Hello,

We run contract spraying for orchards and rice farms, on plots too small or too wet for a tractor. We want to sell our own six-rotor crop-spraying drone to other contractors, about 300 a year. It is a middle-priced working machine, so cost matters, but a lost day in the season costs more.

It carries 15 litres of spray. It should fly for 10 minutes from a full tank and, for gusts, give short bursts of thrust of at least twice its loaded weight. Spray delivery must be at least 3 litres a minute in total. The pilot must be able to change the drop size in flight, and nothing may drip once spraying is switched off.

Ready to fly, it may sweep no more than 2.7 m across the rotor tips. For the pickup it must pack down by hand, without tools, into a 1 m cube. Two people lift it empty with its batteries, so keep that to 22 kg.

It has to use two of the batteries we already stock and charge: six-cell lithium polymer, 22.2 V, 20 Ah, 70 x 86 x 208 mm, 2.25 kg each, with AS150 plugs. Our filling lance is 30 mm across and must go straight into the tank.

It works in sun, dust, drizzle and its own pesticide mist. It must take a landing at 0.8 m/s with a full tank without bending. A broken blade or a dead rotor motor must be replaceable at the field edge with hand tools.

We assemble in our own workshop, with machining and general fabrication. Our regular suppliers cover sheet, tube, castings, plastics, rubber, coatings and electronics.

Please send us a proposal.

Regards

# The design

## What the load asks of six rotors

I budget 17 kg empty, but adding up the parts gives about 19.5 kg, so I size for 34.5 kg full. Hover then needs 34.5 × 9.81 / 6 = 56 N per rotor. I set the peak at 140 N: 840 N against 338 N of weight is 2.5 times.

The rotors are 780 mm across on a radius of 825 mm. Neighbouring axes are also 825 mm apart, which leaves 45 mm between discs and sweeps 2,430 mm.

The two packs run in series at 44.4 V. Hover takes about 100 A, so 20 Ah lasts 12 minutes to empty. Ideal hover power rises as the diameter falls, so 600 mm rotors would cut that to 12 × 600/780 = 9.2 minutes, which fails.

## Layout choices

| Choice | Taken | Alternative, and why it loses |
|---|---|---|
| Packing the arms | Fold 90° down | Level folding: each arm reaches 636 mm past its pivot; laid against the next pivot, 246 mm away, it still ends 555 mm from the centre, so the pack is over 1 m wide |
| Fold pin | 25 mm below the arm's axis | Pin on top: lift would open the joint and the latch would carry it |
| Drop making | Spinning cones | Pressure nozzles: drop size changes with flow |
| Arm tube | Carbon, 104 g | Aluminium of the same size: 181 g, or 0.46 kg more per aircraft |
| Box plates | Phenolic laminate | Aluminium: conducts beside the battery sockets and is about twice as heavy; carbon laminate: stiffer but dearer |
| Tank | Central, under the box | Behind the box: trim would shift as it empties |

## An arm that lift holds shut

Peak thrust puts 140 N × 0.579 m = 81 N m on the fold. The socket's flange presses on the root's face up to 45 mm above the pin, so lift loads the pin with 1.8 kN. In double shear on its 5 mm shoulder that is 46 MPa.

The latch only holds the arm's weight and removes play. A hook reaches over the flange, and its lever presses 0.7 mm into a polyurethane pad, ending 13° past centre. I estimate a pull of 680 N against the 190 N that the weight asks. This is to be tested. A hard landing multiplies the 190 N, and heat makes the pad creep; neither is worked out yet.

The tube is 30 mm with a 1.5 mm wall. Where it leaves the socket it sees 140 N × 0.51 m = 71 N m on 912 mm³, or 78 MPa. Clamps hold it, and side rivets stop it turning.

## A flat box with a hole in its lid

The box is 40 mm high inside. The packs are 86 mm high, so they lie on a round hatch above it. The 210 mm opening weakens the 2.5 mm deck just where the arms push.

With the aircraft held down, a root pushes with 140 N × 0.615 m / 42 mm = 2.0 kN. In flight the arm's own inertia lowers this to about 1.6 kN. Twelve posts round the opening tie the deck to the floor. I estimate buckling at 3.7 kN, to be tested.

## Rotor drive

| Each rotor | Needed | Given |
|---|---|---|
| Hover torque | 2 N m | 35 A × 9.55/120 = 2.8 N m |
| Peak torque | 4.8 N m | 62 A × 9.55/120 = 4.9 N m |

The peak leaves hardly any margin for losses, so it is to be tested. Its 4,700 rpm also takes 4,700/120 = 39 V of the 44.4 V, so the packs' sag and the windings' own voltage drop at full current must be worked out. The motor drives the propeller directly. The lower bearing's outer ring is bonded and takes the thrust; the upper one slides on a wave washer. The bell's ribs act as a fan. An 80 A controller sits on the tip housing's cover, which is its heat sink.

At full speed a blade pulls with 3,200 N. A 10 mm stainless bush seated in hub and cap takes it: 3,200 / (10 × 8) = 40 MPa on the blade's eye. The M5 bolt only clamps the bush. Beside the eye the root sees about 25 MPa, before the hole's stress peak. Fatigue there, in warm and damp nylon, has to be worked out and the blade spin-tested before release.

## From tank to drops

The tank holds 15.5 litres below its spout's roof. The spout stands behind the box, so the 36 mm neck is clear for the lance. A funnel leads to the strainer, pump, flow meter and tee. The bought pump is rated at 3.5 L/min.

Each cone is 56 mm across and runs at 6,000 to 12,000 rpm, a rim speed of 18 to 35 m/s. At the top, throwing 0.029 kg/s takes 0.029 × 35 × 0.028 = 0.03 N m; the motor is rated at 0.04 N m, which leaves 0.01 N m for the drag of the shaft's seal, to be tested. Anti-drip valves open at 0.3 bar, where the full tank's head gives 0.02 bar.

## Legs for a hard landing

The legs are 18 mm tube with a 2.5 mm wall. The foot stands 165 mm outside the upright. With 417 mm³ at 276 MPa the leg yields at 115 N m, or 0.7 kN per foot: about eight times the full weight over four feet. I estimate that as a landing at 1 m/s with all feet touching at once. One foot first loads its leg harder, which must be worked out before the wall is settled. A 1.5 mm wall has 0.71 of the second moment of area, and so stores 0.71 of the energy at yield, which brings it down to 0.84 m/s with hardly any reserve.

## Making 300 a year

| Pieces | Material | Process |
|---|---|---|
| Plates, walls, hatch | Phenolic laminate | Routed; walls locate by tabs |
| Roots, sockets, latches, tip housings, hubs, caps | Aluminium 6061-T6 | Milled, anodised |
| Housing covers | Aluminium 7075-T6 | Routed plate, grooved for cooling |
| Motor bases and bells, atomisers, cones | Aluminium 6061-T6 | Turned, then milled or drilled |
| Shafts, blade bushes | Stainless 303 | Turned |
| Legs; rails and drop rods | Aluminium 6061-T6 | Bent soft, then aged; sawn |
| Blades, rail tees | PA6-GF30 | Injection-moulded: 12 and 8 per aircraft |
| Latch pads; feet | TPU; EPDM | Moulded |
| Tank | HDPE | Rotomoulded |
| Filler cap, sump outlet | Acetal | Turned: one each doesn't pay for a thread mould |
| Pump plate | Aluminium 6061-T6 | Laser-cut |

Motor windings and magnets, controllers, pump, valves, fittings, arm tubes and fasteners are bought.

## Leads and hoses across the folds

Each arm's power pair and signal lead pass through a 24 mm bore above the pin. Folding lengthens their path, so they lie in a bow inside the box that the arm draws straight. The atomiser lead hangs in a loop at its rod's fold. The spray hoses run outside, along the side arms under cable ties.

A six-layer, 5 oz board feeds the six motors. Full thrust takes 6 × 62 = 372 A, but the battery plugs carry 150 A steadily. The flight controller therefore allows the peak for 3 s and then holds the sum to 150 A. Red and black plugs have opposite genders. A plastic shield roofs the board and the flight controller against what comes through the hatch's strap slots.

## Building and mending it

1. Stand the legs in a fixture; fit the rails, then clamp and rivet the tees.
2. Hang the pump and lower the tank in.
3. Build the box, set it on the legs and bolt it.
4. Pin and latch the finished arms; lay the hoses.
5. Fit masts, propellers, shield, hatch and packs; plug in black before red.

For a blade, six screws free the propeller's cap. For a motor, the tip cover comes down, one plug parts and four M4 screws come out. The plug is 21 mm wide, so with a round 11 mm hole for the leads it would have to be unsoldered from the old motor and soldered to the new one. The tip housing's roof therefore has a slot of 26 x 11 mm that lets the plug through, and spare motors come with their plugs on. The motor's base covers the slot, which needs no seal, as the housing's sides are open to cooling air anyway.

The 3 mm roof still carries the motor. At peak thrust each screw pulls with 140 / 4 = 35 N, 7.4 mm from the side wall. On a strip only as wide as the screw's 7 mm head, that is 259 N mm on 10.5 mm³, or 25 MPa against 276 MPa. The slot lies 5 mm clear of these strips, and the side walls take the load on past it.

## Check against the brief

| Target | Verdict |
|---|---|
| 15 litres | Met: 15.5 |
| 10 minutes | To be tested: about 10 at hover current on 85% of the charge, and the load falls as it sprays |
| Twice its weight in thrust | To be tested: 2.5 times by calculation, for 3 s |
| 3 L/min | To be tested: the pump is rated at 3.5, before valve and hose losses |
| Drop size changed in flight | Met by cone speed; drop sizes to be tested |
| No drip | To be tested: 0.3 against 0.02 bar; the cones must also run on to throw off the 0.5 ml or so below each valve |
| 2.7 m swept | Met: 2.43 m |
| 1 m cube, no tools | Missed until the stand for folding is worked out; the aircraft alone packs to about 0.75 m across and 0.85 m high, blades and drop rods turned toward the body |
| 22 kg empty | Aircraft alone met: about 19.5 kg, to be weighed; a stand lifted with it has 22 − 19.5 = 2.5 kg left, still open |
| Stocked packs | Met: two of 70 x 86 x 208 mm lie on the hatch, with AS150 sockets beside them |
| 30 mm lance | Met for width: it passes the 36 mm neck, but meets the spout's sloping floor about 50 mm down; please tell me if it must go deeper |
| Landing at 0.8 m/s | To be tested: estimated yield at 1 m/s on four feet; one foot first is open |
| Sun, dust, drizzle, pesticide | To be tested; UV-stable grades of the plastics are still to be chosen |
| Field repair | Met: blade and motor change with hand tools, as the motor's plug passes the roof's slot |
| Middle price, 300 a year | Not costed; parts and hours must be priced before release |

Trade-offs I accept, except that the stand and the motors' hold against mist stay open:

- The folded arms hang 200 mm below the feet, so the aircraft must be lifted or set on a stand to fold them. So that nobody has to hold it up, a stand that carries the feet more than 200 mm high must come with it, for folding and for the pickup; its hold against tipping, its clearance to the arms and blades as they swing down, and its fit inside the 1 m cube have to be worked out.
- A free drop of 10 cm with a full tank would bend the legs.
- The parts exceed my mass budget by 2.5 kg.
- The motors are open to cooling air, and rely on varnish, potting and bearing lips against the mist.
- There is no main switch; the battery plugs isolate the machine.

The model that follows doesn't yet have the stand that I ask for above for folding the arms. This holds up the release, because someone could be hurt.

design.py (build123d, millimetres) builds the pieces and their assembly, and ends with product, the parts list, where each made piece names the folder of its shop programs. Its other words: bodies: what moves as one, the first standing still; joins: how the copies of a body hold; joints: a tree, each at 0 in the pose drawn; stops: copies that meet at the end of a range; cables: drawn only; order: each copy with the way it comes from, and how far; show: about six seconds of the product at work; carries: the load of its use; yearly: how many are made in a year; spec: the ratings, loads, sizes and flows of such a product; drives: what moves each axis; tools: tool points with their payload; balances: it walks, flies, swims or balances. Part 1 of 4:

FILE: design.py
"""Six-rotor crop-spraying drone, 15 litres. The front is -y; arm 1 points along +x and the others follow anticlockwise."""
from functools import cache
from math import cos, radians, sin, sqrt, tan

from build123d import *


CUT = Mode.SUBTRACT
PITCH = {2.5: 0.45, 3: 0.5, 4: 0.7, 5: 0.8}
CLEAR = {2.5: 2.9, 3: 3.4, 4: 4.5, 5: 5.5}
LEAD_IN, GLUE_GAP = 0.4, 0.02
SIDES = (1, -1)

# Layout
ARM_COUNT = 6
ARM_Z = 460
ROTOR_R = 825
HINGE_R = 252
SPRAY_ARMS = (0, 3)
FRONT_ARMS = (4, 5)
FOLD_SWING, HOOK_SWING, LEVER_SWING, BLADE_SWING, ROD_SWING = 90, 97.5, 45, 104, 87.5
HOOK_OPEN, LEVER_OPEN = 70, 45

# Centre box; heights are from the arms' axis
PLATE_T, DECK_T = 2, 2.5
BOX_HALF = 20
DECK, BELLY = BOX_HALF + DECK_T, BOX_HALF + PLATE_T
CORNER_R, CORNER_HALF = 240, 27
FLAT_R, FLAT_HALF = 221, 72
SCALLOP = (215, 84)
HOOK_NOTCH = (4, 12)
WALL_R, WALL_LENGTH = 212, 200
TAB_AT, TAB_LENGTH, TAB_PLAY = 50, 20, 0.2
POST_R = 203
# At peak thrust each root pushes 1600 N into the deck. Posts round its opening tie it to the stretched floor, so that it buckles only at 3700 N, even at 8 GPa.
RIM_POST_COUNT, SUNK_HEAD = 12, 6
HATCH_D, HATCH_OPENING, HATCH_SCREW_R = 250, 210, 117
HATCH_SCREW_ANGLES = (0, 40, 140, 180, 220, 320)
PRESS_NUT_HOLE = 4.2
POWER_SOCKETS = [(x, 168) for x in (42, 20, -20, -42)]
POWER_THREAD, POWER_SOCKET_HOLE, POWER_FLANGE, POWER_NUT = (14, 1), 14.2, (17, 1.5), (17, 4)
CONTACT_D, CONTACT_DEPTH, RED_NOSE_D, BLACK_SHROUD = 7, 14, 10, (8.8, 11.2)  # AS150
GROMMET_HOLE = 9
MAST_GROMMETS = [(s * 196, -32) for s in SIDES]
FLOOR_GROMMETS = [(45, 190), (-45, 190)]
AERIALS, AERIAL_HOLE, AERIAL_THREAD = [(s * 70, 195) for s in SIDES], 6.5, (6.35, 0.706)  # SMA, 1/4-36
LIGHT_X, LIGHT_SLOT = 20, (46, 18, 8)

# Arm hinge; x is from the root's face
ROOT_LENGTH, ROOT_HALF, ROOT_GAP, ROOT_NOSE, ROOT_THREAD = 66, 18, 12, 11.5, 7.5
ROOT_SCREWS = [(x, s * 15) for x in (-22, -42, -62) for s in SIDES]
ROOT_WINDOW = (-37.5, 40, 26)
ROOT_FLUTE = (-9, 26, 5, 1)
ROOT_BRIDGE = 10
FOLD_AT, FOLD_LUG_R, TONGUE_R, TONGUE_HALF = (-6, -25), 6, 5, 11.4
PIN_D, PIN_PLAY, PIN_HEAD, PIN_GRIP, PIN_THREAD = 5, 0.04, (9, 4), 35, 8
PIN_SPOT, PIN_PROUD, PIVOT_BUSH, FORK_LEAD = 9.5, 0.2, (6, 6, 10, 0.5), 0.8  # the nut locks on the shoulder, clear of the cheek
PIN_SEAT = PIN_GRIP - ROOT_HALF - PIN_PROUD
FLANGE_T, LIP_TOP, LIP_HALF = 6, 29, 10
SLEEVE_D, SLEEVE_END = 35, 63
SOCKET_EARS, EAR_Z, EAR_R, EAR_HALF, KEEL = (28, 54), -21, 4, 6, 18
KEEL_R, SPOT_FACE = 8.2, 6  # the keel blends into the sleeve
SLIT, SOCKET_SAW = 1.5, (44, 32, -34)
SOCKET_RIVET_X, RIVET_HOLE = 36, 4.1
HOOK_AT, LEVER_AT = (-6, 24.5), (18, 24.5)
HOOK_BAND, HOOK_HALF, FORK_HALF, HOOK_LUG_R, LATCH_HOLE = 8.4, 5, 5.1, 4.5, 4.1
NOSE_R, LEVER_HUB_R, LEVER_HALF, LEVER_WINDOW, LEVER_END = 3, 5, 9.5, 40, 60
PAD_X, PAD_Z, PAD_T, PAD_SQUEEZE, PAST_CENTRE = 4, 20.5, 3, 0.7, 2
PAD_RAMP, PAD_RIDGE, PAD_RIM = 1.5, 0.6, 0.3
PAD_SCREW_Z = (PAD_Z + LIP_TOP) / 2
NOSE_AT = (PAD_X + PAD_T - PAD_SQUEEZE + NOSE_R, LEVER_AT[1] + PAST_CENTRE)
TUBE_D, TUBE_LENGTH = 30, 500
TUBE_WALL, TUBE_SEAT = 1.5, TUBE_D + 0.1

# Tip housing; x is from the rotor's axis
HOUSING_X, HOUSING_HALF, HOUSING_TOP, SHOULDER = (-65, 57), 24, 20, 4
HOUSING_ROOF, HOUSING_SIDE, POCKET_R = 3, 2.5, 5.5
POCKET_X, POCKET_END_HALF = (-52, 46), 12.5
CLAMP_END, CLAMP_FLATS, CLAMP_SLIT_END, CLAMP_SAW_D = -125, 35, -94, 80
CLAMP_EAR, CLAMP_SCREW = (8, 5), (-121, 20.5)
TUBE_END = HINGE_R + FLANGE_T + TUBE_LENGTH - ROTOR_R
HOUSING_RIVET_X = -85
TUBE_RIVETS = (SOCKET_RIVET_X - FLANGE_T, TUBE_LENGTH + HOUSING_RIVET_X - TUBE_END)
CHEVRONS, CHEVRON, CHEVRON_W = (-108, -98, -88), (4, 4.5), 2.5
CABLE_BORE = 24
PANEL, PANEL_DEPTH = (94, 26), 1
VENT_SLOT, VENT_PITCH = (80, 4), 8
END_PANEL, END_HOLE, END_HOLE_PITCH = (26, 28), 3, 7
COVER_T, COVER_PLAY, COVER_TONGUE, COVER_THREAD = 4, 0.2, 13, 7
COVER_SCREWS = [(x, s * 17) for x in (-56, 50) for s in SIDES]
COVER_GROOVES, COVER_GROOVE_DEPTH = (-14, 68, 4, 6, 5), 3
COVER_CABLE, COVER_NOTCH = (39, 16.5, 6), 4  # a lead with its plug is laid in through the notch

# Rotor motor; z is from the housing's top
MOTOR_D, BASE_D, BASE_HUB_D, FIN, BASE_H = 92, 72, 48, (1.5, 2.75), 10
SPIGOT_D, SPIGOT_H, SEAT_D, SEAT_SHOULDER_D, SEAT_Z, BASE_TOP = 28, 2, 28, 31, 16, 40
MOTOR_BOLT_CIRCLE, PHASE_HOLE, PHASE_WAY, PHASE_LEAD = 40, (-28, 11), 9, 4  # three leads of 12 AWG
PHASE_SLOT = 26  # in the housing's roof: the phase plug passes it, and the motor's base covers it
AIR_HOLE, AIR_HOLE_R, AIR_HOLE_ANGLES = 9, 29.5, range(-135, 180, 45)  # the fan's inlets
BEARING = (12, 24, 6)  # 6901 with two lip seals and C3 clearance
BEARING_SEAT_D, BEARING_SHOULDER_D = BEARING[1] + 0.02, 21  # the lower ring is bonded and takes the thrust; the upper slides
BEARING_SPRING = (19, 23.5, 0.8)
UPPER_SHOULDER_Z = BASE_TOP - BEARING[2] - BEARING_SPRING[2]
SPACER_D, SPACER_BORE, SPACER_LENGTH = 15, 12.2, BASE_TOP - 2 * BEARING[2]
RING_PRESS, BELL_PRESS = 0.006, 0.036  # k5 under the bearings, s6 in the bell
STATOR_D, STATOR_H, SLOTS, POLES = 81, 20, 36, 42
RING_BORE, RING_Z = 89, (11, 46)
YOKE_BORE = 88  # the iron behind the magnets
RING_GROOVES, RING_GROOVE = range(11, 30, 3), (1.6, 0.4)
BELL_UNDER, BELL_CEILING, BELL_EDGE, BELL_TOP, BOSS_TOP = 43, 51, 48, 53, 56
BELL_CROWN_D, BOSS_D, BELL_NOSE_D = 82, 40, 15.6
VENTS, VENT_R, FAN_R, FAN_RIB = 12, 38, (16, 42.5), 2.5
SHAFT_FLANGE, PILOT, SHAFT_END, SHAFT_THREAD, SHAFT_HOLLOW = (17, 2), (6, 8), 0.2, 11, 40
PROP_SCREW_CIRCLE, PROP_THREAD = 23, 10

# Folding propeller, 30.7 x 9 inches
BLADE_PIVOT, HUB_HALF, HUB_T, HUB_BLOCK, HUB_RELIEF, CAP_T, CAP_HOLE = 30, 12, 8, 13, 16, 4, 8
# A blade pulls with 3200 N at full speed: 25 MPa across its eye, 40 MPa on the bush. The bush sits in hub and cap and takes the shear; the bolt only clamps it.
BLADE_ROOT_D, BLADE_ROOT_T, BLADE_EYE, BLADE_PLAY, FRICTION_T = 30, 8, 10.1, 0.1, 0.5
BLADE_BOSS_D, BLADE_WEB = 16, 6  # the root has its full thickness only round the eye, so that it doesn't sink
BUSH_D, BUSH_BORE, BUSH_PLAY, BUSH_IN_HUB, BUSH_IN_CAP, BLADE_SPRING = 10, 5.5, 0.03, 1.5, 2, (10.5, 18, 0.8)
BLADE_PIVOTS = [(s * BLADE_PIVOT, 0) for s in SIDES]
HUB_TOP = HUB_T + BLADE_ROOT_T + 2 * FRICTION_T + BLADE_PLAY
BUSH_H = BUSH_IN_HUB + HUB_TOP - HUB_T + BUSH_IN_CAP
BLADE_ROWS = [  # from the pivot; leading edge, trailing edge, pitch angle, thickness, thickness of the edges, rise
    (3, 12.5, -12.5, 0, 5.8, 4.5, 0), (16, 13.5, -13.5, 0, 5.8, 4.5, 0), (32, 15, -18, 8, 5.6, 2.5, -0.5), (52, 21, -32, 17, 5.4, 1.4, -1),
    (78, 25, -41, 18, 5.1, 1, -1), (110, 25, -41, 15, 4.8, 1, 0), (150, 24, -37, 12, 4.5, 1, 1), (195, 22, -32, 9.5, 4.1, 1, 2),
    (240, 19, -27, 8, 3.6, 1, 3), (285, 15, -22, 7, 3, 1, 4), (325, 10, -18, 6, 2.4, 1, 5), (360, 2, -14, 5.5, 1.6, 1, 6)]
ROTOR_HEADINGS = (89, 0, 0, 94, 152, 33)

# Landing gear; heights are from the floor
LEG_D, LEG_WALL, LEG_AT, LEG_TOP, KNEE_Z, KNEE_ANGLE, KNEE_R = 18, 2.5, 143, 436, 140, 52, 60
FOOT_R, FOOT_SLEEVE, FOOT_BORE = 11, 16, 17.4
LEG_BOLT_DROP = 20
LEG_SOCKET_FLANGE, LEG_SOCKET_D, LEG_SOCKET_H, LEG_SOCKET_HOLE, LEG_SCREW_CIRCLE = (37, 6), 23, 30, 14, 30
LEG_COLLAR = (26, 4)
LEG_SOCKET_FLOOR = ARM_Z - BELLY - LEG_TOP
FOOT_OUT = (KNEE_Z - FOOT_R) * tan(radians(KNEE_ANGLE))
KNEE_CUT = KNEE_R * tan(radians(KNEE_ANGLE / 2))
THIGH = LEG_TOP - KNEE_Z - KNEE_CUT
SHIN = (KNEE_Z - FOOT_R) / cos(radians(KNEE_ANGLE)) - KNEE_CUT
RAIL_Z, RAIL_WALL = 253, 1
TEE_D, TEE_H, TEE_BRANCH_D, TEE_REACH, TEE_FLOOR, TEE_BORE = 24, 26, 23, 34, 12, 18.1
TEE_SCREW_X, TEE_EAR_HALF, RAIL_SCREW_X = -15.5, 4.5, 25
TEE_RIVET_Z, TEE_RIVET_ANGLES, TEE_RIVET_R = 7.5, (225, 135), 11.9  # either hand of tee has one hole on the leg's neutral axis
LEG_RIVET_Z = [RAIL_Z - drop + TEE_RIVET_Z - LEG_TOP for drop in (0, TEE_H)]
RAIL_LENGTH = 2 * (LEG_AT - TEE_FLOOR)
RAIL_BOLTS = [s * (LEG_AT - RAIL_SCREW_X) for s in SIDES]

# Tank; z is from its floor
TANK_Z, TANK_HALF, TANK_H, TANK_WALL = 266, 158, 168, 3
TANK_SHOULDER_R, TANK_FOOT_R, TANK_BLEND = 35, 14, 10
LEG_SCALLOP_R, SCALLOP_FLARE = 32, (112, 66)
FUNNEL_TOP, FUNNEL_FOOT, FUNNEL_DEPTH = (122, 30), (30, 26), 83
NECK_D, NECK_CORE, NECK_PITCH, NECK_H, NECK_BORE = 48, 44.8, 4, 20, 36
RIDGE_Z, RIDGE_TURNS, RIDGE_FLAT, GROOVE_Z, GROOVE_FLAT, CAP_PLAY = 6, 2, 0.8, 3.5, 1, 0.6  # bottle thread 48 x 4
SPOUT_Y, SPOUT_HALF, SPOUT_TOP, SPOUT_UNDER = 260, 33, 148, (88, 120)  # 15.5 litres lie below the spout's roof, and the mouth is above the tank's ceiling
SEAM_Z, SEAM_D, SEAM_HALF = 78, 2, 112
CUSHION, CUSHION_BORE, CUSHION_X, TANK_PAD_AT = (26.4, 20), 17.5, 97, 96
CAP_D, CAP_H, CAP_DEPTH, CAP_THREAD, CAP_FLUTES, GASKET_T, GASKET_SET = 56, 22, 19, 12, 16, 2, 1.7
STRAINER_D = 50
FLUTE_D, FLUTE_DEPTH, FLUTE_START, VENT_HOLE = 6, 1, 6, 4
OUTLET_CONE, OUTLET_STEM, OUTLET_BORE, OUTLET_THROAT, THROAT_END = (44, 18, 24), (12, 38), 8.5, 32, -31
OUTLET_BEVEL = 1  # under the skirt, outside the thread's relief

# Pump mount
PUMP_AT = (12, LEG_AT, 204)
PUMP_PLATE_X, PUMP_PLATE_Y, PUMP_PLATE_T = (3, 81), (-37, 44), 3
PUMP_FEET, PUMP_FOOT_T, CLINCH_HOLE = [(x, s * 29) for x in (15, 57) for s in SIDES], 6, 5.4
PORT_X, PORT_Y, PORT_THREAD = -24, 33, (13.2, 1.337)  # G1/4
PUMP_HANG = RAIL_Z - LEG_D / 2 - PUMP_PLATE_T - PUMP_AT[2]
FITTING_LEG, FITTING_SEAT, ELBOW_STUB, HOSE_OFF = 25, 8, 14, 3.3
ARM_TIE_R, LEG_TIE_Z, ROD_TIE_Z = (370, 520, 660), 335, -120
SADDLES, SADDLE_SCREW, SADDLE_T, SADDLE_GAP, SADDLE_THREAD = (10, 48), 13, 8, 0.5, 8
SADDLE_SCREWS = [(x, s * SADDLE_SCREW) for x in SADDLES for s in SIDES]
PUMP_SCREWS = [(PUMP_AT[0] + x, y) for x, y in PUMP_FEET]
HOSE_TEE, HOSE_TEE_LUG, HOSE_TEE_H = (48, 27), 12, 10
HOSE_TEE_SCREW = (HOSE_TEE[0], HOSE_TEE[1] + HOSE_TEE_LUG)

# Drop rod and atomiser; z is from the arms' axis
ROD_X, ROD_AT, ROD_TOP, ROD_LENGTH, ROD_BOLT_Z, ROD_CABLE_Z = 37, (-6, -30), -38, 198, -44, -80
ROD_CABLE_HOLE = 8
ROD_LOOP_X, ROD_LOOP_Y, ROD_LOOP_Z = 16, 30, -55  # the atomiser lead's slack for the fold
FORK_X, FORK_PLAY, FORK_OUT, FORK_FLOOR, FORK_SCREWS = (-11, 11), 0.4, 11.5, -23, [(0, s * 8.3) for s in SIDES]
ROD_SLEEVE, ROD_SPRING = (4.2, 7, 8), (4.3, 9, 1.2)  # the bolt draws the sleeve through one cheek on to the tongue
KNUCKLE_D, KNUCKLE_Z, KNUCKLE_HALF, KNUCKLE_R = 22, (-62, -36), 4, 5
HEAD_TOP, HEAD_NECK, HEAD_SHOULDER, HEAD_FOOT, HEAD_D, HEAD_ROUND = -216, -238, -250, -276, 54, 10
HEAD_BORE, HEAD_WAY, FLOOR_HOLE, FEED_PASS = 50, 14, 10, 6
FEED_SEAL, DRAIN_D, DRAIN_R, DRAIN_ANGLES = (3.6, 6.2, 8), 2.5, 18.7, (60, 300)
HEAD_CEILING = [(HEAD_BORE / 2, HEAD_SHOULDER - 5), (HEAD_WAY / 2, HEAD_NECK - 2)]
FLOOR_D, FLOOR_T, FLOOR_SPIGOT, FLOOR_FIT = 60, 5, 6, HEAD_BORE - 0.1
FLOOR_POCKET, HEAD_THREAD, HEAD_SCREW_Z, HEAD_SCREW_ANGLES = (35.4, 3), 5, HEAD_FOOT + FLOOR_SPIGOT / 2, (0, 120, 240)
FEED_X, FEED_D, FEED_WALL, FEED_Z = -21, 4, 0.5, (HEAD_FOOT - FLOOR_T, -229)
FEED_BEND, FEED_BEND_R, FEED_SPOUT = 50, 8, 12
VALVE_D, VALVE_END_D, VALVE_Z = 14, 10, (-12, 28)
CONE_Z, CONE_D, CONE_FLOOR, CONE_RIM, CONE_LIP, CONE_NOTCHES, CONE_NOTCH = (-304, -282), (26, 56), 6, 4, 1, 45, (1.5, 0.8)
SPINNER_D, SPINNER_CIRCLE, SEAL = 35, 25, (8, 14, 3)
SPINNER_Z = HEAD_FOOT + FLOOR_SPIGOT - FLOOR_POCKET[1]
SPINNER_SHOULDER = CONE_Z[0] + CONE_FLOOR - SPINNER_Z

# Masts, packs and electronics
MAST_X, MAST_D, MAST_LENGTH, MAST_FOOT_H, MAST_FOOT_T, MAST_SCREW_R, MAST_SEAT = 190, 6, 135, 30, 3, 10, 15
MAST_STEM = [(4.5, MAST_FOOT_H), (6, MAST_FOOT_H - 10), (6, MAST_FOOT_T)]
PUCK_SEAT, PUCK, PUCK_OUTLET = (30, 16, 12), (58, 13), (-33, 5)
PUCK_SEAT_SIDE = [(4.5, 0), (4.5, 6), (PUCK_SEAT[0] / 2, PUCK_SEAT[1] - 2), (PUCK_SEAT[0] / 2, PUCK_SEAT[1])]
PACK, PACK_X, PACK_Y = (70, 208, 86), 37, 4
STRAP_W, STRAP_T, STRAP_Y, STRAP_SLOT = 20, 1.2, 50, 3
TANK_STRAPS, TANK_STRAP_W, TANK_STRAP_SLOTS = (66, -66), 16, (159, 167)
BOARD_R, BOARD_T, BOARD_LIFT = 72, 2.4, 6
BOARD_HOLES = [(62 * cos(radians(a)), 62 * sin(radians(a))) for a in (15, 45, 135, 165, 225, 315)]
BOARD_TOP = -BOX_HALF + BOARD_LIFT + BOARD_T
FEED_PADS, FEED_HOLE = [(-s * 13, y) for s in SIDES for y in (47, 61)], 5  # two for plus, two for minus
SHIELD_R, SHIELD_T, SHIELD_LIFT = 78, 0.5, 25
XT60_PINS, XT60_PIN_HOLE = [(BOARD_R - 15.4, s * 3.6) for s in SIDES], 2.7
XT30_PINS, XT30_PIN_HOLE = [(BOARD_R - 14.1, s * 2.5) for s in SIDES], 1.9
OUTLET_ANGLES = (30, 150, 210, 330)
XT60, XT30, MR60, MR30 = (15.6, 8.2, 16), (10, 5.2, 13), (21, 8.2, 12), (13.4, 5.2, 12)
SIGNAL_PLUG, SIGNAL_LIFT, PHASE_PLUG_LIFT, SPINNER_PLUG_AT, PUMP_PLUG_AT = (7, 5, 4), 9, 3.5, (4, 14), (74, 27, 6)
AUTOPILOT, DAMPER, RECEIVER = (46, 72, 16), (40, 64, 3), (40, 26, 12)
PORTS = {  # the flight controller's sockets: the way each faces, and how far it lies to the left of that side's middle
    "arm 1": (0, 6), "arm 2": (0, 26), "arm 3": (180, -21), "arm 4": (180, 6), "arm 5": (270, -12), "arm 6": (270, 12), "unit 1": (0, 16), "unit 2": (180, -13),
    "unit 3": (180, 24), "unit 4": (0, -24), "puck 1": (0, -15), "puck 2": (180, 15), "receiver": (270, 0), "light": (90, 0), "flow meter": (180, -29)}
UNIT_R, UNITS = 155, [(47, 34, 24), (50, 36, 14), (44, 24, 11), (44, 24, 11)]
FUSE, FUSE_Y = (72, 24, 20), 96
ESC, ESC_X = (70, 35, 16), -13


def polar(r, angle):
    return r * cos(radians(angle)), r * sin(radians(angle))


def ring_of(d, count, start=0):
    return [polar(d / 2, start + 360 * i / count) for i in range(count)]


def swung(x, y, angle):
    c, s = polar(1, angle)
    return x * c - y * s, x * s + y * c


def outline(points, plane=Plane.XY):
    """A face through (u, v) corners; a third number rounds that corner."""
    face = Face(Wire.make_polygon([p[:2] for p in points]))
    for u, v, radius in (p for p in points if len(p) == 3):
        face = face.fillet_2d(radius, [face.vertices().sort_by_distance((u, v, 0))[0]])
    return plane * (face if face.normal_at().Z > 0 else -face)


def turned(points, mode=Mode.ADD):
    """Revolves a (radius, z) profile about z."""
    revolve(outline(points, Plane.XZ), Axis.Z, mode=mode)


def block(x, y, z, radius=0, mode=Mode.ADD):
    """A box between pairs of limits, with its upright edges rounded."""
    corners = [(x[i], y[j], radius) if radius else (x[i], y[j]) for i, j in ((0, 0), (1, 0), (1, 1), (0, 1))]
    extrude(outline(corners, Plane.XY.offset(min(z))), abs(z[1] - z[0]), mode=mode)


def bar(d, start, end, mode=Mode.ADD):
    way = Vector(end) - Vector(start)
    add(Solid.make_cylinder(d / 2, way.length, Plane(start, z_dir=way)), mode=mode)


def hole(d, start, end):
    bar(d, start, end, CUT)


def holes(d, places, z0, z1):
    add([Solid.make_cylinder(d / 2, abs(z1 - z0), Plane((x, y, min(z0, z1)))) for x, y in places], mode=CUT)


def tapped(size, places, z0, z1):
    """Blind threads from z0 to z1, with the core hole three pitches deeper."""
    holes(size, places, z0, z1)
    holes(size - PITCH[size], places, z0, z1 + 3 * PITCH[size] * (1 if z1 > z0 else -1))


def lead_in(d, mouth, inward):
    add(Solid.make_cone(d / 2 + LEAD_IN, d / 2, LEAD_IN, Plane(mouth, z_dir=inward)), mode=CUT)


def both(half):
    return -half, half


# ---------------------------------------------------------------- centre box
ARM_ANGLES = [360 // ARM_COUNT * k for k in range(ARM_COUNT)]
WALL_ANGLES = [a + 30 for a in ARM_ANGLES]
LEG_ANGLES = (45, 135, 225, 315)
LEG_R = LEG_AT * sqrt(2)
ROOT_HOLES = [swung(HINGE_R + x, y, a) for a in ARM_ANGLES for x, y in ROOT_SCREWS]
POSTS = [polar(POST_R, a) for a in WALL_ANGLES]
RIM_POSTS = ring_of(2 * HATCH_SCREW_R, RIM_POST_COUNT, 180 / RIM_POST_COUNT)
HATCH_SCREWS = [polar(HATCH_SCREW_R, a) for a in HATCH_SCREW_ANGLES]
MAST_SCREWS = [(s * MAST_X + x, y) for s in SIDES for x, y in ring_of(2 * MAST_SCREW_R, 4, 45)]
LEG_SOCKET_SCREWS = ring_of(LEG_SCREW_CIRCLE, 3, 60)
LEG_SCREWS = [swung(LEG_R + x, y, a) for a in LEG_ANGLES for x, y in LEG_SOCKET_SCREWS]
MOTOR_SCREWS = ring_of(MOTOR_BOLT_CIRCLE, 4, 45)
PROP_SCREWS = ring_of(PROP_SCREW_CIRCLE, 4, 45)
SPINNER_SCREWS = ring_of(SPINNER_CIRCLE, 2, 90)
AIR_HOLES = [polar(AIR_HOLE_R, a) for a in AIR_HOLE_ANGLES]
DRAINS = [polar(DRAIN_R, a) for a in DRAIN_ANGLES]


def plate_blank():
    """The six-sided plate with scalloped corners, slots for the walls' tabs, and holes for roots and posts."""
    edge = []
    for a in ARM_ANGLES:
        edge += [(*swung(CORNER_R, y, a), 4) for y in both(CORNER_HALF)]
        edge += [(*swung(r, y, a + 30), 8) for r, y in ((SCALLOP[0], -SCALLOP[1]), (FLAT_R, -FLAT_HALF), (FLAT_R, FLAT_HALF), SCALLOP)]
    with BuildSketch() as plate:
        add(outline(edge))
        with PolarLocations(WALL_R, ARM_COUNT, 30), Locations((0, TAB_AT), (0, -TAB_AT)):
            SlotCenterToCenter(TAB_LENGTH, PLATE_T + TAB_PLAY, rotation=90, mode=CUT)
        with Locations(ROOT_HOLES + POSTS):
            Circle(CLEAR[3] / 2, mode=CUT)
    return plate.sketch


def make_top_plate():
    with BuildPart() as p:
        extrude(plate_blank(), DECK_T)
        with BuildSketch():
            Circle(HATCH_OPENING / 2)
            with PolarLocations(CORNER_R, ARM_COUNT):
                RectangleRounded(2 * HOOK_NOTCH[0], HOOK_NOTCH[1], 2)
        extrude(amount=DECK_T, mode=CUT)
        holes(PRESS_NUT_HOLE, HATCH_SCREWS, 0, DECK_T)
        holes(CLEAR[2.5], MAST_SCREWS, 0, DECK_T)
        holes(POWER_SOCKET_HOLE, POWER_SOCKETS, 0, DECK_T)
        holes(GROMMET_HOLE, MAST_GROMMETS, 0, DECK_T)
        with Locations([(x, y, DECK_T) for x, y in RIM_POSTS]):  # under the hatch's rim
            CounterSinkHole(CLEAR[3] / 2, SUNK_HEAD / 2, DECK_T, 90)
    return p.part


def make_bottom_plate():
    with BuildPart() as p:
        extrude(plate_blank(), PLATE_T)
        holes(CLEAR[3], LEG_SCREWS + BOARD_HOLES + RIM_POSTS, 0, PLATE_T)
        holes(AERIAL_HOLE, AERIALS, 0, PLATE_T)
        holes(GROMMET_HOLE, FLOOR_GROMMETS, 0, PLATE_T)
        with BuildSketch():  # slots for the tank straps
            with Locations([(x, y) for x in TANK_STRAPS for y in TANK_STRAP_SLOTS]):
                SlotCenterToCenter(TANK_STRAP_W, STRAP_SLOT)
        extrude(amount=PLATE_T, mode=CUT)
    return p.part


def make_hatch():
    with BuildPart() as p:
        with BuildSketch():
            Circle(HATCH_D / 2)
            with GridLocations(2 * PACK_X + PACK[0] + STRAP_SLOT, 2 * STRAP_Y, 2, 2):
                SlotCenterToCenter(STRAP_W + 2, STRAP_SLOT, rotation=90, mode=CUT)
            with Locations((0, STRAP_Y), (0, -STRAP_Y)):
                SlotCenterToCenter(STRAP_W + 2, 2 * PACK_X - PACK[0], rotation=90, mode=CUT)
        extrude(amount=PLATE_T)
        holes(CLEAR[3], HATCH_SCREWS, 0, PLATE_T)
    return p.part


def make_drip_shield():
    """It roofs the board and the flight controller against what comes through the strap slots."""
    with BuildPart() as p:
        bar(2 * SHIELD_R, (0, 0, 0), (0, 0, SHIELD_T))
        holes(CLEAR[3], BOARD_HOLES, 0, SHIELD_T)
    return p.part


def wall_blank():
    with BuildSketch() as wall:
        Rectangle(WALL_LENGTH, 2 * BOX_HALF - TAB_PLAY / 2)
        with Locations((TAB_AT, 0), (-TAB_AT, 0)):
            RectangleRounded(TAB_LENGTH, 2 * BELLY - TAB_PLAY, FORK_LEAD)
            with GridLocations(TAB_LENGTH + 3, 2 * BOX_HALF - 1, 2, 2):  # reliefs at the tabs' roots
                SlotCenterToCenter(1, 3, rotation=90, mode=CUT)
    return wall.sketch


def make_side_wall():
    with BuildPart() as p:
        extrude(wall_blank(), PLATE_T)
    return p.part


def make_rear_wall():
    with BuildPart() as p:
        extrude(wall_blank(), PLATE_T)
        with BuildSketch(), Locations((-LIGHT_SLOT[0], 0)):
            SlotOverall(*LIGHT_SLOT[1:])
        extrude(amount=PLATE_T, mode=CUT)
    return p.part


# ---------------------------------------------------------------- arm hinge
def make_hinge_root():
    (fx, fz), (hx, hz) = FOLD_AT, HOOK_AT
    heel = fz - FOLD_LUG_R
    with BuildPart() as p:
        with BuildSketch(Plane.XZ):
            add(outline([(-ROOT_LENGTH, BOX_HALF), (-ROOT_LENGTH, -BOX_HALF), (-ROOT_NOSE, -BOX_HALF), (-ROOT_NOSE, heel), (0, heel, FOLD_LUG_R + 1), (0, BOX_HALF)]))
            with Locations((hx, hz - HOOK_LUG_R)):
                SlotCenterToCenter(2 * HOOK_LUG_R, 2 * HOOK_LUG_R, rotation=90)
            with Locations((ROOT_WINDOW[0], 0)):
                RectangleRounded(*ROOT_WINDOW[1:], 2.5, mode=CUT)
        extrude(amount=ROOT_HALF, both=True)
        block((-ROOT_LENGTH, 0), both(ROOT_GAP), (heel, ROOT_BRIDGE), mode=CUT)
        mouth = [(-FORK_LEAD, ROOT_GAP), (0, ROOT_GAP + FORK_LEAD)]
        extrude(outline(mouth + [(x, -y) for x, y in mouth[::-1]], Plane.XY.offset(heel)), ROOT_BRIDGE - heel, mode=CUT)
        block((-ROOT_LENGTH - 10, -ROOT_NOSE), both(ROOT_GAP), (ROOT_BRIDGE, BOX_HALF), 4.5, CUT)
        block((-ROOT_NOSE, 0), both(FORK_HALF), (BOX_HALF, hz + HOOK_LUG_R), mode=CUT)
        for s in SIDES:
            with BuildSketch(Plane.XZ.offset(s * ROOT_HALF)), Locations((ROOT_FLUTE[0], 0)):
                SlotOverall(*ROOT_FLUTE[1:3], rotation=90)
            extrude(amount=-s * ROOT_FLUTE[3], mode=CUT)
        hole(PIN_SPOT, (fx, PIN_SEAT, fz), (fx, ROOT_HALF, fz))
        lead_in(PIN_D, (fx, PIN_SEAT, fz), (0, -1, 0))
        hole(PIN_D, (fx, -ROOT_HALF, fz), (fx, ROOT_HALF, fz))
        hole(LATCH_HOLE, (hx, -ROOT_HALF, hz), (hx, ROOT_HALF, hz))
        for s in SIDES:
            holes(3, ROOT_SCREWS[:4], s * BOX_HALF, 0)
            tapped(3, ROOT_SCREWS[4:], s * BOX_HALF, s * (BOX_HALF - ROOT_THREAD))
    return p.part


def make_hinge_socket():
    fx, fz = FOLD_AT
    saw_d, saw_x, saw_z = SOCKET_SAW
    with BuildPart() as p:
        half = [(ROOT_HALF, fz - TONGUE_R, 1), (ROOT_HALF, BOX_HALF - 2, 3), (LIP_HALF, LIP_TOP, 1)]
        extrude(outline(half + [(-y, *rest) for y, *rest in half[::-1]], Plane.YZ), FLANGE_T)
        with BuildSketch(Plane.YZ.offset(FLANGE_T)) as sleeve:
            Circle(SLEEVE_D / 2)
            Rectangle(2 * EAR_HALF, EAR_R - EAR_Z + 1, align=(Align.CENTER, Align.MAX))
            fillet(sleeve.vertices().group_by(Axis.Y)[1], KEEL_R)
        extrude(amount=SLEEVE_END - FLANGE_T)
        with BuildSketch(Plane.XZ):
            with Locations((FLANGE_T, -KEEL)):
                Rectangle(SLEEVE_END, KEEL, align=(Align.MIN, Align.MAX))
            with Locations([(x, EAR_Z + EAR_R) for x in SOCKET_EARS]):
                SlotCenterToCenter(2 * EAR_R, 2 * EAR_R, rotation=90, mode=CUT)
        extrude(amount=ROOT_HALF, both=True, mode=CUT)
        with BuildSketch(Plane.XZ), Locations(FOLD_AT):
            Circle(TONGUE_R)
            Rectangle(-fx, 2 * TONGUE_R, align=(Align.MIN, Align.CENTER))
        extrude(amount=TONGUE_HALF, both=True)
        block((PAD_X, FLANGE_T), both(ROOT_HALF), (PAD_Z, LIP_TOP), mode=CUT)
        hole(2.5, (0, 0, PAD_SCREW_Z), (PAD_X, 0, PAD_SCREW_Z))
        hole(TUBE_SEAT, (FLANGE_T, 0, 0), (SLEEVE_END, 0, 0))
        lead_in(TUBE_SEAT, (SLEEVE_END, 0, 0), (-1, 0, 0))
        hole(CABLE_BORE, (0, 0, 0), (FLANGE_T, 0, 0))
        with BuildSketch(Plane.XZ):
            SlotCenterPoint((SLEEVE_END, saw_z), (saw_x, saw_z), saw_d)
        extrude(amount=SLIT / 2, both=True, mode=CUT)
        hole(PIVOT_BUSH[0], (fx, -ROOT_HALF, fz), (fx, ROOT_HALF, fz))
        hole(RIVET_HOLE, (SOCKET_RIVET_X, -ROOT_HALF, 0), (SOCKET_RIVET_X, ROOT_HALF, 0))
        for x in SOCKET_EARS:
            hole(SPOT_FACE, (x, EAR_HALF, EAR_Z), (x, ROOT_HALF, EAR_Z))
            hole(CLEAR[3], (x, 0, EAR_Z), (x, EAR_HALF, EAR_Z))
            hole(3, (x, 0, EAR_Z), (x, -EAR_HALF - 1, EAR_Z))
    return p.part


def make_latch_pad():
    """The latch's spring, of 50 Shore D. The pins' play takes 0.2 of the squeeze; the rest draws the arm to its stop with about 680 N, where its weight asks 190.
    The lever's nose seats under a ridge, so that it can't ride up off the lip; both edges have one, so the pad fits either way up."""
    edge, foot, crest = (LIP_TOP - PAD_Z) / 2, NOSE_AT[1] - PAD_SCREW_Z, PAD_T + PAD_RIDGE
    half = [(edge, 0), (edge, PAD_T + PAD_RIM), (foot + PAD_RAMP, crest), (foot, PAD_T)]
    with BuildPart() as p:
        extrude(outline(half + [(-y, z) for y, z in half[::-1]], Plane.YZ), LEVER_HALF, both=True)
        fillet(p.edges().filter_by(Axis.Z), 0.5)
        block(both(HOOK_HALF), both(edge), (PAD_T, crest), mode=CUT)  # room for the hook and the screw's head
        holes(CLEAR[2.5], [(0, 0)], 0, PAD_T)
    return p.part


def make_latch_hook():
    """Its toe stands on the socket's sleeve when it is shut."""
    toe = SLEEVE_D / 2 + HOOK_BAND / 2
    with BuildPart() as p:
        with BuildSketch(Plane.XZ):
            with BuildLine(mode=Mode.PRIVATE):
                arch = SagittaArc(HOOK_AT, LEVER_AT, (LEVER_AT[0] - HOOK_AT[0]) / 2)
            SlotArc(arch, HOOK_BAND)
            SlotCenterPoint((LEVER_AT[0], (LEVER_AT[1] + toe) / 2), LEVER_AT, HOOK_BAND)
        extrude(amount=HOOK_HALF, both=True)
        chamfer(p.faces().filter_by(Plane.XZ).edges(), LEAD_IN)
        for x, z in (HOOK_AT, LEVER_AT):
            hole(LATCH_HOLE, (x, -HOOK_HALF, z), (x, HOOK_HALF, z))
    return p.part


def make_latch_lever():
    """The nose crosses a rise of 0.23 and lands 13 degrees past centre, above both pins and under the pad's ridge: the pad's push holds the belly and the hook's toe down on the sleeve."""
    (nx, nz), (px, pz), belly = NOSE_AT, LEVER_AT, SLEEVE_D / 2
    back, under, (dx, dz) = nz + NOSE_R, pz - LEVER_HUB_R, polar(NOSE_R, 240)
    chin = nx + dx + (nz + dz - under) / tan(radians(30))
    with BuildPart() as p:
        with BuildSketch(Plane.XZ):
            add(outline([(nx + dx, nz + dz), (chin, under, 5), (30, under, 6), (36, belly, 3), (44, belly, 3), (51, 25, 6), (LEVER_END, 28), (LEVER_END, back), (nx, back)]))
            with Locations(NOSE_AT):
                Circle(NOSE_R)
            with Locations(LEVER_AT):
                Circle(LATCH_HOLE / 2, mode=CUT)
        extrude(amount=LEVER_HALF, both=True)
        block((0, LEVER_WINDOW), both(FORK_HALF), (belly, back), 2.5, CUT)
    return p.part


def make_arm_tube():
    """A stock length; the rivet holes are drilled through socket and housing once the motor is set upright."""
    with BuildPart() as p:
        with BuildSketch(Plane.YZ):
            Circle(TUBE_D / 2)
            Circle(TUBE_D / 2 - TUBE_WALL, mode=CUT)
        extrude(amount=TUBE_LENGTH)
        for x in TUBE_RIVETS:
            hole(RIVET_HOLE, (x, -TUBE_D, 0), (x, TUBE_D, 0))
    return p.part


# ---------------------------------------------------------------- tip housing
def cover_outline(play):
    """The cover, and with no play its seat; the tongue shows in the end wall."""
    half, x0, x1 = HOUSING_HALF - HOUSING_SIDE - play, HOUSING_X[0] + 4 + play, HOUSING_X[1] - HOUSING_SIDE - play
    with BuildSketch() as cover:
        with Locations(((x0 + x1) / 2, 0)):
            RectangleRounded(x1 - x0, 2 * half, POCKET_R)
        with Locations((HOUSING_X[1], 0)):
            Rectangle(10, 2 * (COVER_TONGUE - 5 * play), align=(Align.MAX, Align.CENTER))
    return cover.sketch


def make_tip_housing():
    (x0, x1), h, top, flat = HOUSING_X, HOUSING_HALF, HOUSING_TOP, CLAMP_FLATS / 2
    with BuildPart() as p:
        plan = [(x0, h - SHOULDER), (x0, SHOULDER - h), (x0 + SHOULDER, -h), (x1, -h, 2), (x1, h, 2), (x0 + SHOULDER, h)]
        extrude(outline(plan), top, both=True)
        with BuildSketch(Plane.YZ.offset(CLAMP_END)):
            RegularPolygon(flat, 8, major_radius=False, rotation=22.5)
        extrude(amount=x0 - CLAMP_END)
        block((CLAMP_END, CLAMP_END + CLAMP_EAR[0]), both(h), both(CLAMP_EAR[1]))
        block(POCKET_X, both(h - HOUSING_SIDE), (-top, top - HOUSING_ROOF), POCKET_R, CUT)
        block((x0 + 4, x1 - HOUSING_SIDE), both(POCKET_END_HALF), (-top, top - HOUSING_ROOF), POCKET_R, CUT)
        extrude(Pos(0, 0, -top) * cover_outline(0), COVER_T, mode=CUT)
        hole(TUBE_SEAT, (CLAMP_END, 0, 0), (TUBE_END, 0, 0))
        lead_in(TUBE_SEAT, (CLAMP_END, 0, 0), (1, 0, 0))
        hole(CABLE_BORE, (TUBE_END, 0, 0), (POCKET_X[0], 0, 0))
        with BuildSketch():
            SlotCenterPoint((CLAMP_END - CLAMP_SAW_D, 0), (CLAMP_SLIT_END - CLAMP_SAW_D / 2, 0), CLAMP_SAW_D)
        extrude(amount=SLIT / 2, both=True, mode=CUT)
        ears = [(CLAMP_SCREW[0], s * CLAMP_SCREW[1]) for s in SIDES]
        holes(CLEAR[3], ears, 0, CLAMP_EAR[1])
        holes(3, ears, 0, -CLAMP_EAR[1])
        hole(RIVET_HOLE, (HOUSING_RIVET_X, -h, 0), (HOUSING_RIVET_X, h, 0))
        with BuildSketch(Plane.XY.offset(flat)), Locations([(x, 0) for x in CHEVRONS]):
            for s in SIDES:
                SlotCenterPoint((-CHEVRON[0] / 2, s * CHEVRON[1] / 2), (0, 0), CHEVRON_W)
        extrude(amount=-PANEL_DEPTH, mode=CUT)
        for s in SIDES:
            with BuildSketch(Plane.XZ.offset(s * h)):
                RectangleRounded(*PANEL, 3.5)
            extrude(amount=-s * PANEL_DEPTH, mode=CUT)
        with BuildSketch(Plane.XZ), GridLocations(0, VENT_PITCH, 1, 3):
            SlotOverall(*VENT_SLOT)
        extrude(amount=h, both=True, mode=CUT)
        with BuildSketch(Plane.YZ.offset(x1)):
            RectangleRounded(*END_PANEL, 3.5)
        extrude(amount=-PANEL_DEPTH, mode=CUT)
        with BuildSketch(Plane.YZ.offset(x1)), GridLocations(END_HOLE_PITCH, END_HOLE_PITCH, 3, 3):
            Circle(END_HOLE / 2)
        extrude(amount=-6, mode=CUT)
        holes(SPIGOT_D, [(0, 0)], 0, top)
        lead_in(SPIGOT_D, (0, 0, top), (0, 0, -1))
        holes(CLEAR[4], MOTOR_SCREWS, 0, top)
        with BuildSketch(), Locations((PHASE_HOLE[0], 0)):
            SlotOverall(PHASE_SLOT, PHASE_HOLE[1], rotation=90)
        extrude(amount=top, mode=CUT)
        tapped(3, COVER_SCREWS, COVER_T - top, COVER_T - top + COVER_THREAD)
    return p.part


def make_housing_cover():
    """The speed controller's heat sink; z = 0 is its outer face. Holes that an arm doesn't use drain it."""
    x, length, width, pitch, count = COVER_GROOVES
    with BuildPart() as p:
        extrude(cover_outline(COVER_PLAY), COVER_T)
        with BuildSketch(), Locations((x, 0)), GridLocations(0, pitch, 1, count):
            SlotOverall(length, width)
        extrude(amount=COVER_GROOVE_DEPTH, mode=CUT)
        holes(CLEAR[3], COVER_SCREWS + [(ROD_X + x, y) for x, y in FORK_SCREWS], 0, COVER_T)
        holes(COVER_CABLE[2], [(COVER_CABLE[0], s * COVER_CABLE[1]) for s in SIDES], 0, COVER_T)
        for s in SIDES:
            block([COVER_CABLE[0] + u for u in both(COVER_NOTCH / 2)], (s * COVER_CABLE[1], s * HOUSING_HALF), (0, COVER_T), mode=CUT)
    return p.part


# ---------------------------------------------------------------- rotor motor
def make_motor_base():
    (fin, gap), seat, bearing_d, bearing_h = FIN, SEAT_D / 2 - GLUE_GAP, BEARING_SEAT_D, BEARING[2]
    ribs = [point for i in range(2) for z in [i * (fin + gap) + fin] for point in ((BASE_D / 2, z), (BASE_HUB_D / 2, z), (BASE_HUB_D / 2, z + gap), (BASE_D / 2, z + gap))]
    with BuildPart() as p:
        turned([(bearing_d / 2, -SPIGOT_H), (SPIGOT_D / 2 - 0.05, -SPIGOT_H), (SPIGOT_D / 2 - 0.05, 0), (BASE_D / 2, 0), *ribs, (BASE_D / 2, BASE_H),
                (SEAT_SHOULDER_D / 2, BASE_H), (SEAT_SHOULDER_D / 2, SEAT_Z), (seat, SEAT_Z), (seat, BASE_TOP - LEAD_IN), (seat - LEAD_IN, BASE_TOP),
                (bearing_d / 2, BASE_TOP), (bearing_d / 2, UPPER_SHOULDER_Z), (BEARING_SHOULDER_D / 2, UPPER_SHOULDER_Z),
                (BEARING_SHOULDER_D / 2, bearing_h), (bearing_d / 2, bearing_h)])
        lead_in(bearing_d, (0, 0, BASE_TOP), (0, 0, -1))
        lead_in(bearing_d, (0, 0, -SPIGOT_H), (0, 0, 1))
        holes(4, MOTOR_SCREWS, 0, BASE_H)
        holes(AIR_HOLE, AIR_HOLES, 0, BASE_H)
        holes(PHASE_HOLE[1], [(PHASE_HOLE[0], 0)], 0, BASE_H)
    return p.part


def make_bearing_spacer():
    """The shaft screw clamps through it, and not through the balls."""
    with BuildPart() as p:
        with BuildSketch():
            Circle(SPACER_D / 2)
            Circle(SPACER_BORE / 2, mode=CUT)
        extrude(amount=SPACER_LENGTH)
        lead_in(SPACER_BORE, (0, 0, SPACER_LENGTH), (0, 0, -1))
    return p.part


def make_stator():
    """Laminations on a hub, with a coil on each tooth; z = 0 is the hub's underside."""
    with BuildPart() as p:
        turned([(SEAT_D / 2, 0), (28, 0), (28, STATOR_H), (SEAT_D / 2, STATOR_H)])
        with BuildSketch(), PolarLocations(STATOR_D / 2 - 7.1, SLOTS):
            Rectangle(14, 2.4)
        extrude(amount=STATOR_H)
        with BuildSketch(Plane.XY.offset(-3.5)), PolarLocations(34, SLOTS):
            Rectangle(10, 4.6)
        extrude(amount=STATOR_H + 7)
    return p.part


def make_magnet_ring():
    r, high, (wide, deep) = MOTOR_D / 2, RING_Z[1] - RING_Z[0], RING_GROOVE
    grooves = [point for z in RING_GROOVES for point in ((r, z - wide / 2), (r - deep, z), (r, z + wide / 2))]
    with BuildPart() as p:
        turned([(RING_BORE / 2, 0), (r, 0), *grooves, (r, high), (RING_BORE / 2, high)])
        with BuildSketch(Plane.XY.offset(SEAT_Z - RING_Z[0])):
            Circle(RING_BORE / 2)
            Circle(YOKE_BORE / 2, mode=CUT)
            with PolarLocations(STATOR_D / 2 + 2.5, POLES):
                Rectangle(4, 5)
        extrude(amount=STATOR_H)
    return p.part


def fan_bay(r0, r1, corner):
    """The rooms between the bell's fan ribs, all the way round."""
    half, apex = 180 / VENTS, FAN_RIB / 2 / sin(radians(180 / VENTS))
    with BuildSketch() as bay:
        Circle(r1)
        Circle(r0, mode=CUT)
        add(outline([(apex, 0), (apex + 70, -70 * tan(radians(half))), (apex + 70, 70 * tan(radians(half)))]), mode=Mode.INTERSECT)
        fillet(bay.vertices(), corner)
    return [Rot(0, 0, 360 / VENTS * i) * bay.face() for i in range(VENTS)]


def make_motor_bell():
    spigot = RING_BORE / 2 - GLUE_GAP
    with BuildPart() as p:
        turned([(BEARING[0] / 2, BASE_TOP), (BELL_NOSE_D / 2, BASE_TOP), (BELL_NOSE_D / 2, BELL_UNDER), (spigot - LEAD_IN, BELL_UNDER), (spigot, BELL_UNDER + LEAD_IN),
                (spigot, RING_Z[1]), (MOTOR_D / 2, RING_Z[1]), (MOTOR_D / 2, BELL_EDGE), (BELL_CROWN_D / 2, BELL_TOP), (BOSS_D / 2, BELL_TOP),
                (BOSS_D / 2, BOSS_TOP), (SHAFT_FLANGE[0] / 2, BOSS_TOP), (SHAFT_FLANGE[0] / 2, BOSS_TOP - SHAFT_FLANGE[1]), (BEARING[0] / 2, BOSS_TOP - SHAFT_FLANGE[1])])
        lead_in(BEARING[0], (0, 0, BOSS_TOP - SHAFT_FLANGE[1]), (0, 0, -1))
        extrude([Pos(0, 0, BELL_UNDER) * bay for bay in fan_bay(*FAN_R, 2.2)], BELL_CEILING - BELL_UNDER, mode=CUT)
        extrude([Pos(0, 0, BELL_EDGE) * bay for bay in fan_bay(VENT_R, MOTOR_D / 2 + 5, 2.2)], BELL_TOP - BELL_EDGE, mode=CUT)
        tapped(3, PROP_SCREWS, BOSS_TOP, BOSS_TOP - PROP_THREAD)
        tapped(3, ring_of(PROP_SCREW_CIRCLE, 4), BOSS_TOP, BOSS_TOP - PROP_THREAD)
    return p.part


def shaft_profile():
    """From the lower end up: bearing seat, press seat for the bell, flange, and the propeller's pilot."""
    seat, press, flange, pilot = (BEARING[0] + RING_PRESS) / 2, (BEARING[0] + BELL_PRESS) / 2, SHAFT_FLANGE[0] / 2 - 0.1, PILOT[0] / 2 - 0.02
    under, top = BOSS_TOP - SHAFT_FLANGE[1], BOSS_TOP + PILOT[1]
    return [(seat - LEAD_IN, SHAFT_END), (seat, SHAFT_END + LEAD_IN), (seat, BASE_TOP + 0.5), (press, BASE_TOP + 1), (press, under), (flange, under),
            (flange, BOSS_TOP - 0.1), (pilot, BOSS_TOP - 0.1), (pilot, top - LEAD_IN), (pilot - LEAD_IN, top)]


def make_motor_shaft():
    with BuildPart() as p:
        turned([(0, SHAFT_END), *shaft_profile(), (0, BOSS_TOP + PILOT[1])])
        tapped(5, [(0, 0)], SHAFT_END, SHAFT_END + SHAFT_THREAD)
        holes(5 - PITCH[5], [(0, 0)], SHAFT_END, SHAFT_HOLLOW)
    return p.part


# ---------------------------------------------------------------- propeller
def make_propeller_hub():
    with BuildPart() as p:
        with BuildSketch():
            SlotCenterToCenter(2 * BLADE_PIVOT, 2 * HUB_HALF)
        extrude(amount=HUB_T)
        block(both(HUB_BLOCK), both(HUB_HALF), (HUB_T, HUB_TOP))
        holes(PILOT[0], [(0, 0)], 0, HUB_TOP)
        holes(HUB_RELIEF, [(0, 0)], HUB_T, HUB_TOP)
        lead_in(PILOT[0], (0, 0, 0), (0, 0, 1))
        holes(CLEAR[3], PROP_SCREWS, 0, HUB_TOP)
        holes(5, BLADE_PIVOTS, 0, HUB_T)
        holes(BUSH_D, BLADE_PIVOTS, HUB_T - BUSH_IN_HUB, HUB_T)
    return p.part


def make_propeller_cap():
    with BuildPart() as p:
        with BuildSketch():
            SlotCenterToCenter(2 * BLADE_PIVOT, 2 * HUB_HALF - 2)
        extrude(amount=CAP_T)
        holes(CAP_HOLE, [(0, 0)], 0, CAP_T)
        holes(CLEAR[3], PROP_SCREWS, 0, CAP_T)
        holes(CLEAR[5], BLADE_PIVOTS, 0, CAP_T)
        holes(BUSH_D, BLADE_PIVOTS, 0, BUSH_IN_CAP)
        holes(BLADE_SPRING[1] + 1, BLADE_PIVOTS, 0, BLADE_SPRING[2] - BLADE_PLAY)
    return p.part

def blade_point(row, u, side, hand):
    """A point of a section: u runs from the leading edge (0) to the trailing edge (1); side 1 is the back, -1 the face, 0 the camber line."""
    x, lead, trail, angle, thick, edge, rise = row
    y = lead + (trail - lead) * u
    swell = 2.6 * sqrt(u) * (1 - u) if 0 < u < 1 else 0
    camber = 0.12 * (lead - trail) * u * (1 - u) * min(angle / 8, 1) if swell else 0
    return Vector(x, hand * y, rise + y * tan(radians(angle)) + camber + side * (edge + (thick - edge) * swell) / 2)


def blade_blank(hand):
    """The blade as moulded; hand 1 turns anticlockwise, seen from above."""
    stations, sections = (0, 0.06, 0.16, 0.3, 0.5, 0.75, 1), []
    for row in BLADE_ROWS:
        back, face = ([blade_point(row, u, side, hand) for u in stations] for side in SIDES)
        sections.append(Wire([Edge.make_spline(back, parameters=stations), Edge.make_line(back[-1], face[-1]),
                              Edge.make_spline(face[::-1], parameters=[1 - u for u in stations[::-1]]), Edge.make_line(face[0], back[0])]))
    r, boss, h = BLADE_ROOT_D / 2, BLADE_BOSS_D / 2, BLADE_ROOT_T / 2
    root = [(r, 0.8), (r - 0.5, BLADE_WEB / 2), (boss + 1, BLADE_WEB / 2), (boss, h), (0, h)]
    with BuildPart() as p:
        add(Solid.make_loft(sections))
        turned(root + [(u, -z) for u, z in root[::-1]])
        holes(BLADE_EYE - 0.2, [(0, 0)], *both(BLADE_ROOT_T))
    return p.part


def blade(hand):
    blank = blade_blank(hand)
    with BuildPart() as p:
        add(blank)
        holes(BLADE_EYE, [(0, 0)], *both(BLADE_ROOT_T))
    return p.part


def make_blade_ccw():
    return blade(1)


def make_blade_cw():
    return blade(-1)


def make_blade_bush():
    r = (BUSH_D - BUSH_PLAY) / 2
    with BuildPart() as p:
        turned([(BUSH_BORE / 2, 0), (r - LEAD_IN, 0), (r, LEAD_IN), (r, BUSH_H - LEAD_IN), (r - LEAD_IN, BUSH_H), (BUSH_BORE / 2, BUSH_H)])
    return p.part


# ---------------------------------------------------------------- landing gear
def make_leg_socket():
    (flange_d, flange_t), (collar_d, collar_h), r = LEG_SOCKET_FLANGE, LEG_COLLAR, LEG_SOCKET_D / 2
    with BuildPart() as p:
        turned([(LEG_SOCKET_HOLE / 2, 0), (flange_d / 2, 0), (flange_d / 2, -flange_t), (r, -flange_t), (r, collar_h - LEG_SOCKET_H), (collar_d / 2, collar_h - LEG_SOCKET_H),
                (collar_d / 2, -LEG_SOCKET_H), (TEE_BORE / 2, -LEG_SOCKET_H), (TEE_BORE / 2, -LEG_SOCKET_FLOOR), (LEG_SOCKET_HOLE / 2, -LEG_SOCKET_FLOOR)])
        lead_in(TEE_BORE, (0, 0, -LEG_SOCKET_H), (0, 0, 1))
        holes(3, LEG_SOCKET_SCREWS, 0, -flange_t)
        hole(CLEAR[3], (0, -r, -LEG_SOCKET_FLOOR - LEG_BOLT_DROP), (0, r, -LEG_SOCKET_FLOOR - LEG_BOLT_DROP))
    return p.part


def make_leg():
    knee = (0, KNEE_Z - LEG_TOP)
    with BuildPart() as p:
        with BuildLine(Plane.XZ):
            FilletPolyline((0, 0), knee, (FOOT_OUT, FOOT_R - LEG_TOP), radius=KNEE_R)
        with BuildSketch():
            Circle(LEG_D / 2)
            Circle(LEG_D / 2 - LEG_WALL, mode=CUT)
        sweep()
        hole(CLEAR[3], (0, -LEG_D, -LEG_BOLT_DROP), (0, LEG_D, -LEG_BOLT_DROP))
        for z in LEG_RIVET_Z:
            hole(RIVET_HOLE, (0, -LEG_D, z), (0, LEG_D, z))
    return p.part


def make_foot():
    with BuildPart() as p:
        Sphere(FOOT_R)
        turned([(0, 0), (FOOT_R, 0), (FOOT_R - 0.5, FOOT_SLEEVE), (0, FOOT_SLEEVE)])
        turned([(0, -5), (4, -5), (6, 0), (FOOT_BORE / 2, 0), (FOOT_BORE / 2, FOOT_SLEEVE), (0, FOOT_SLEEVE)], CUT)
    return p.part
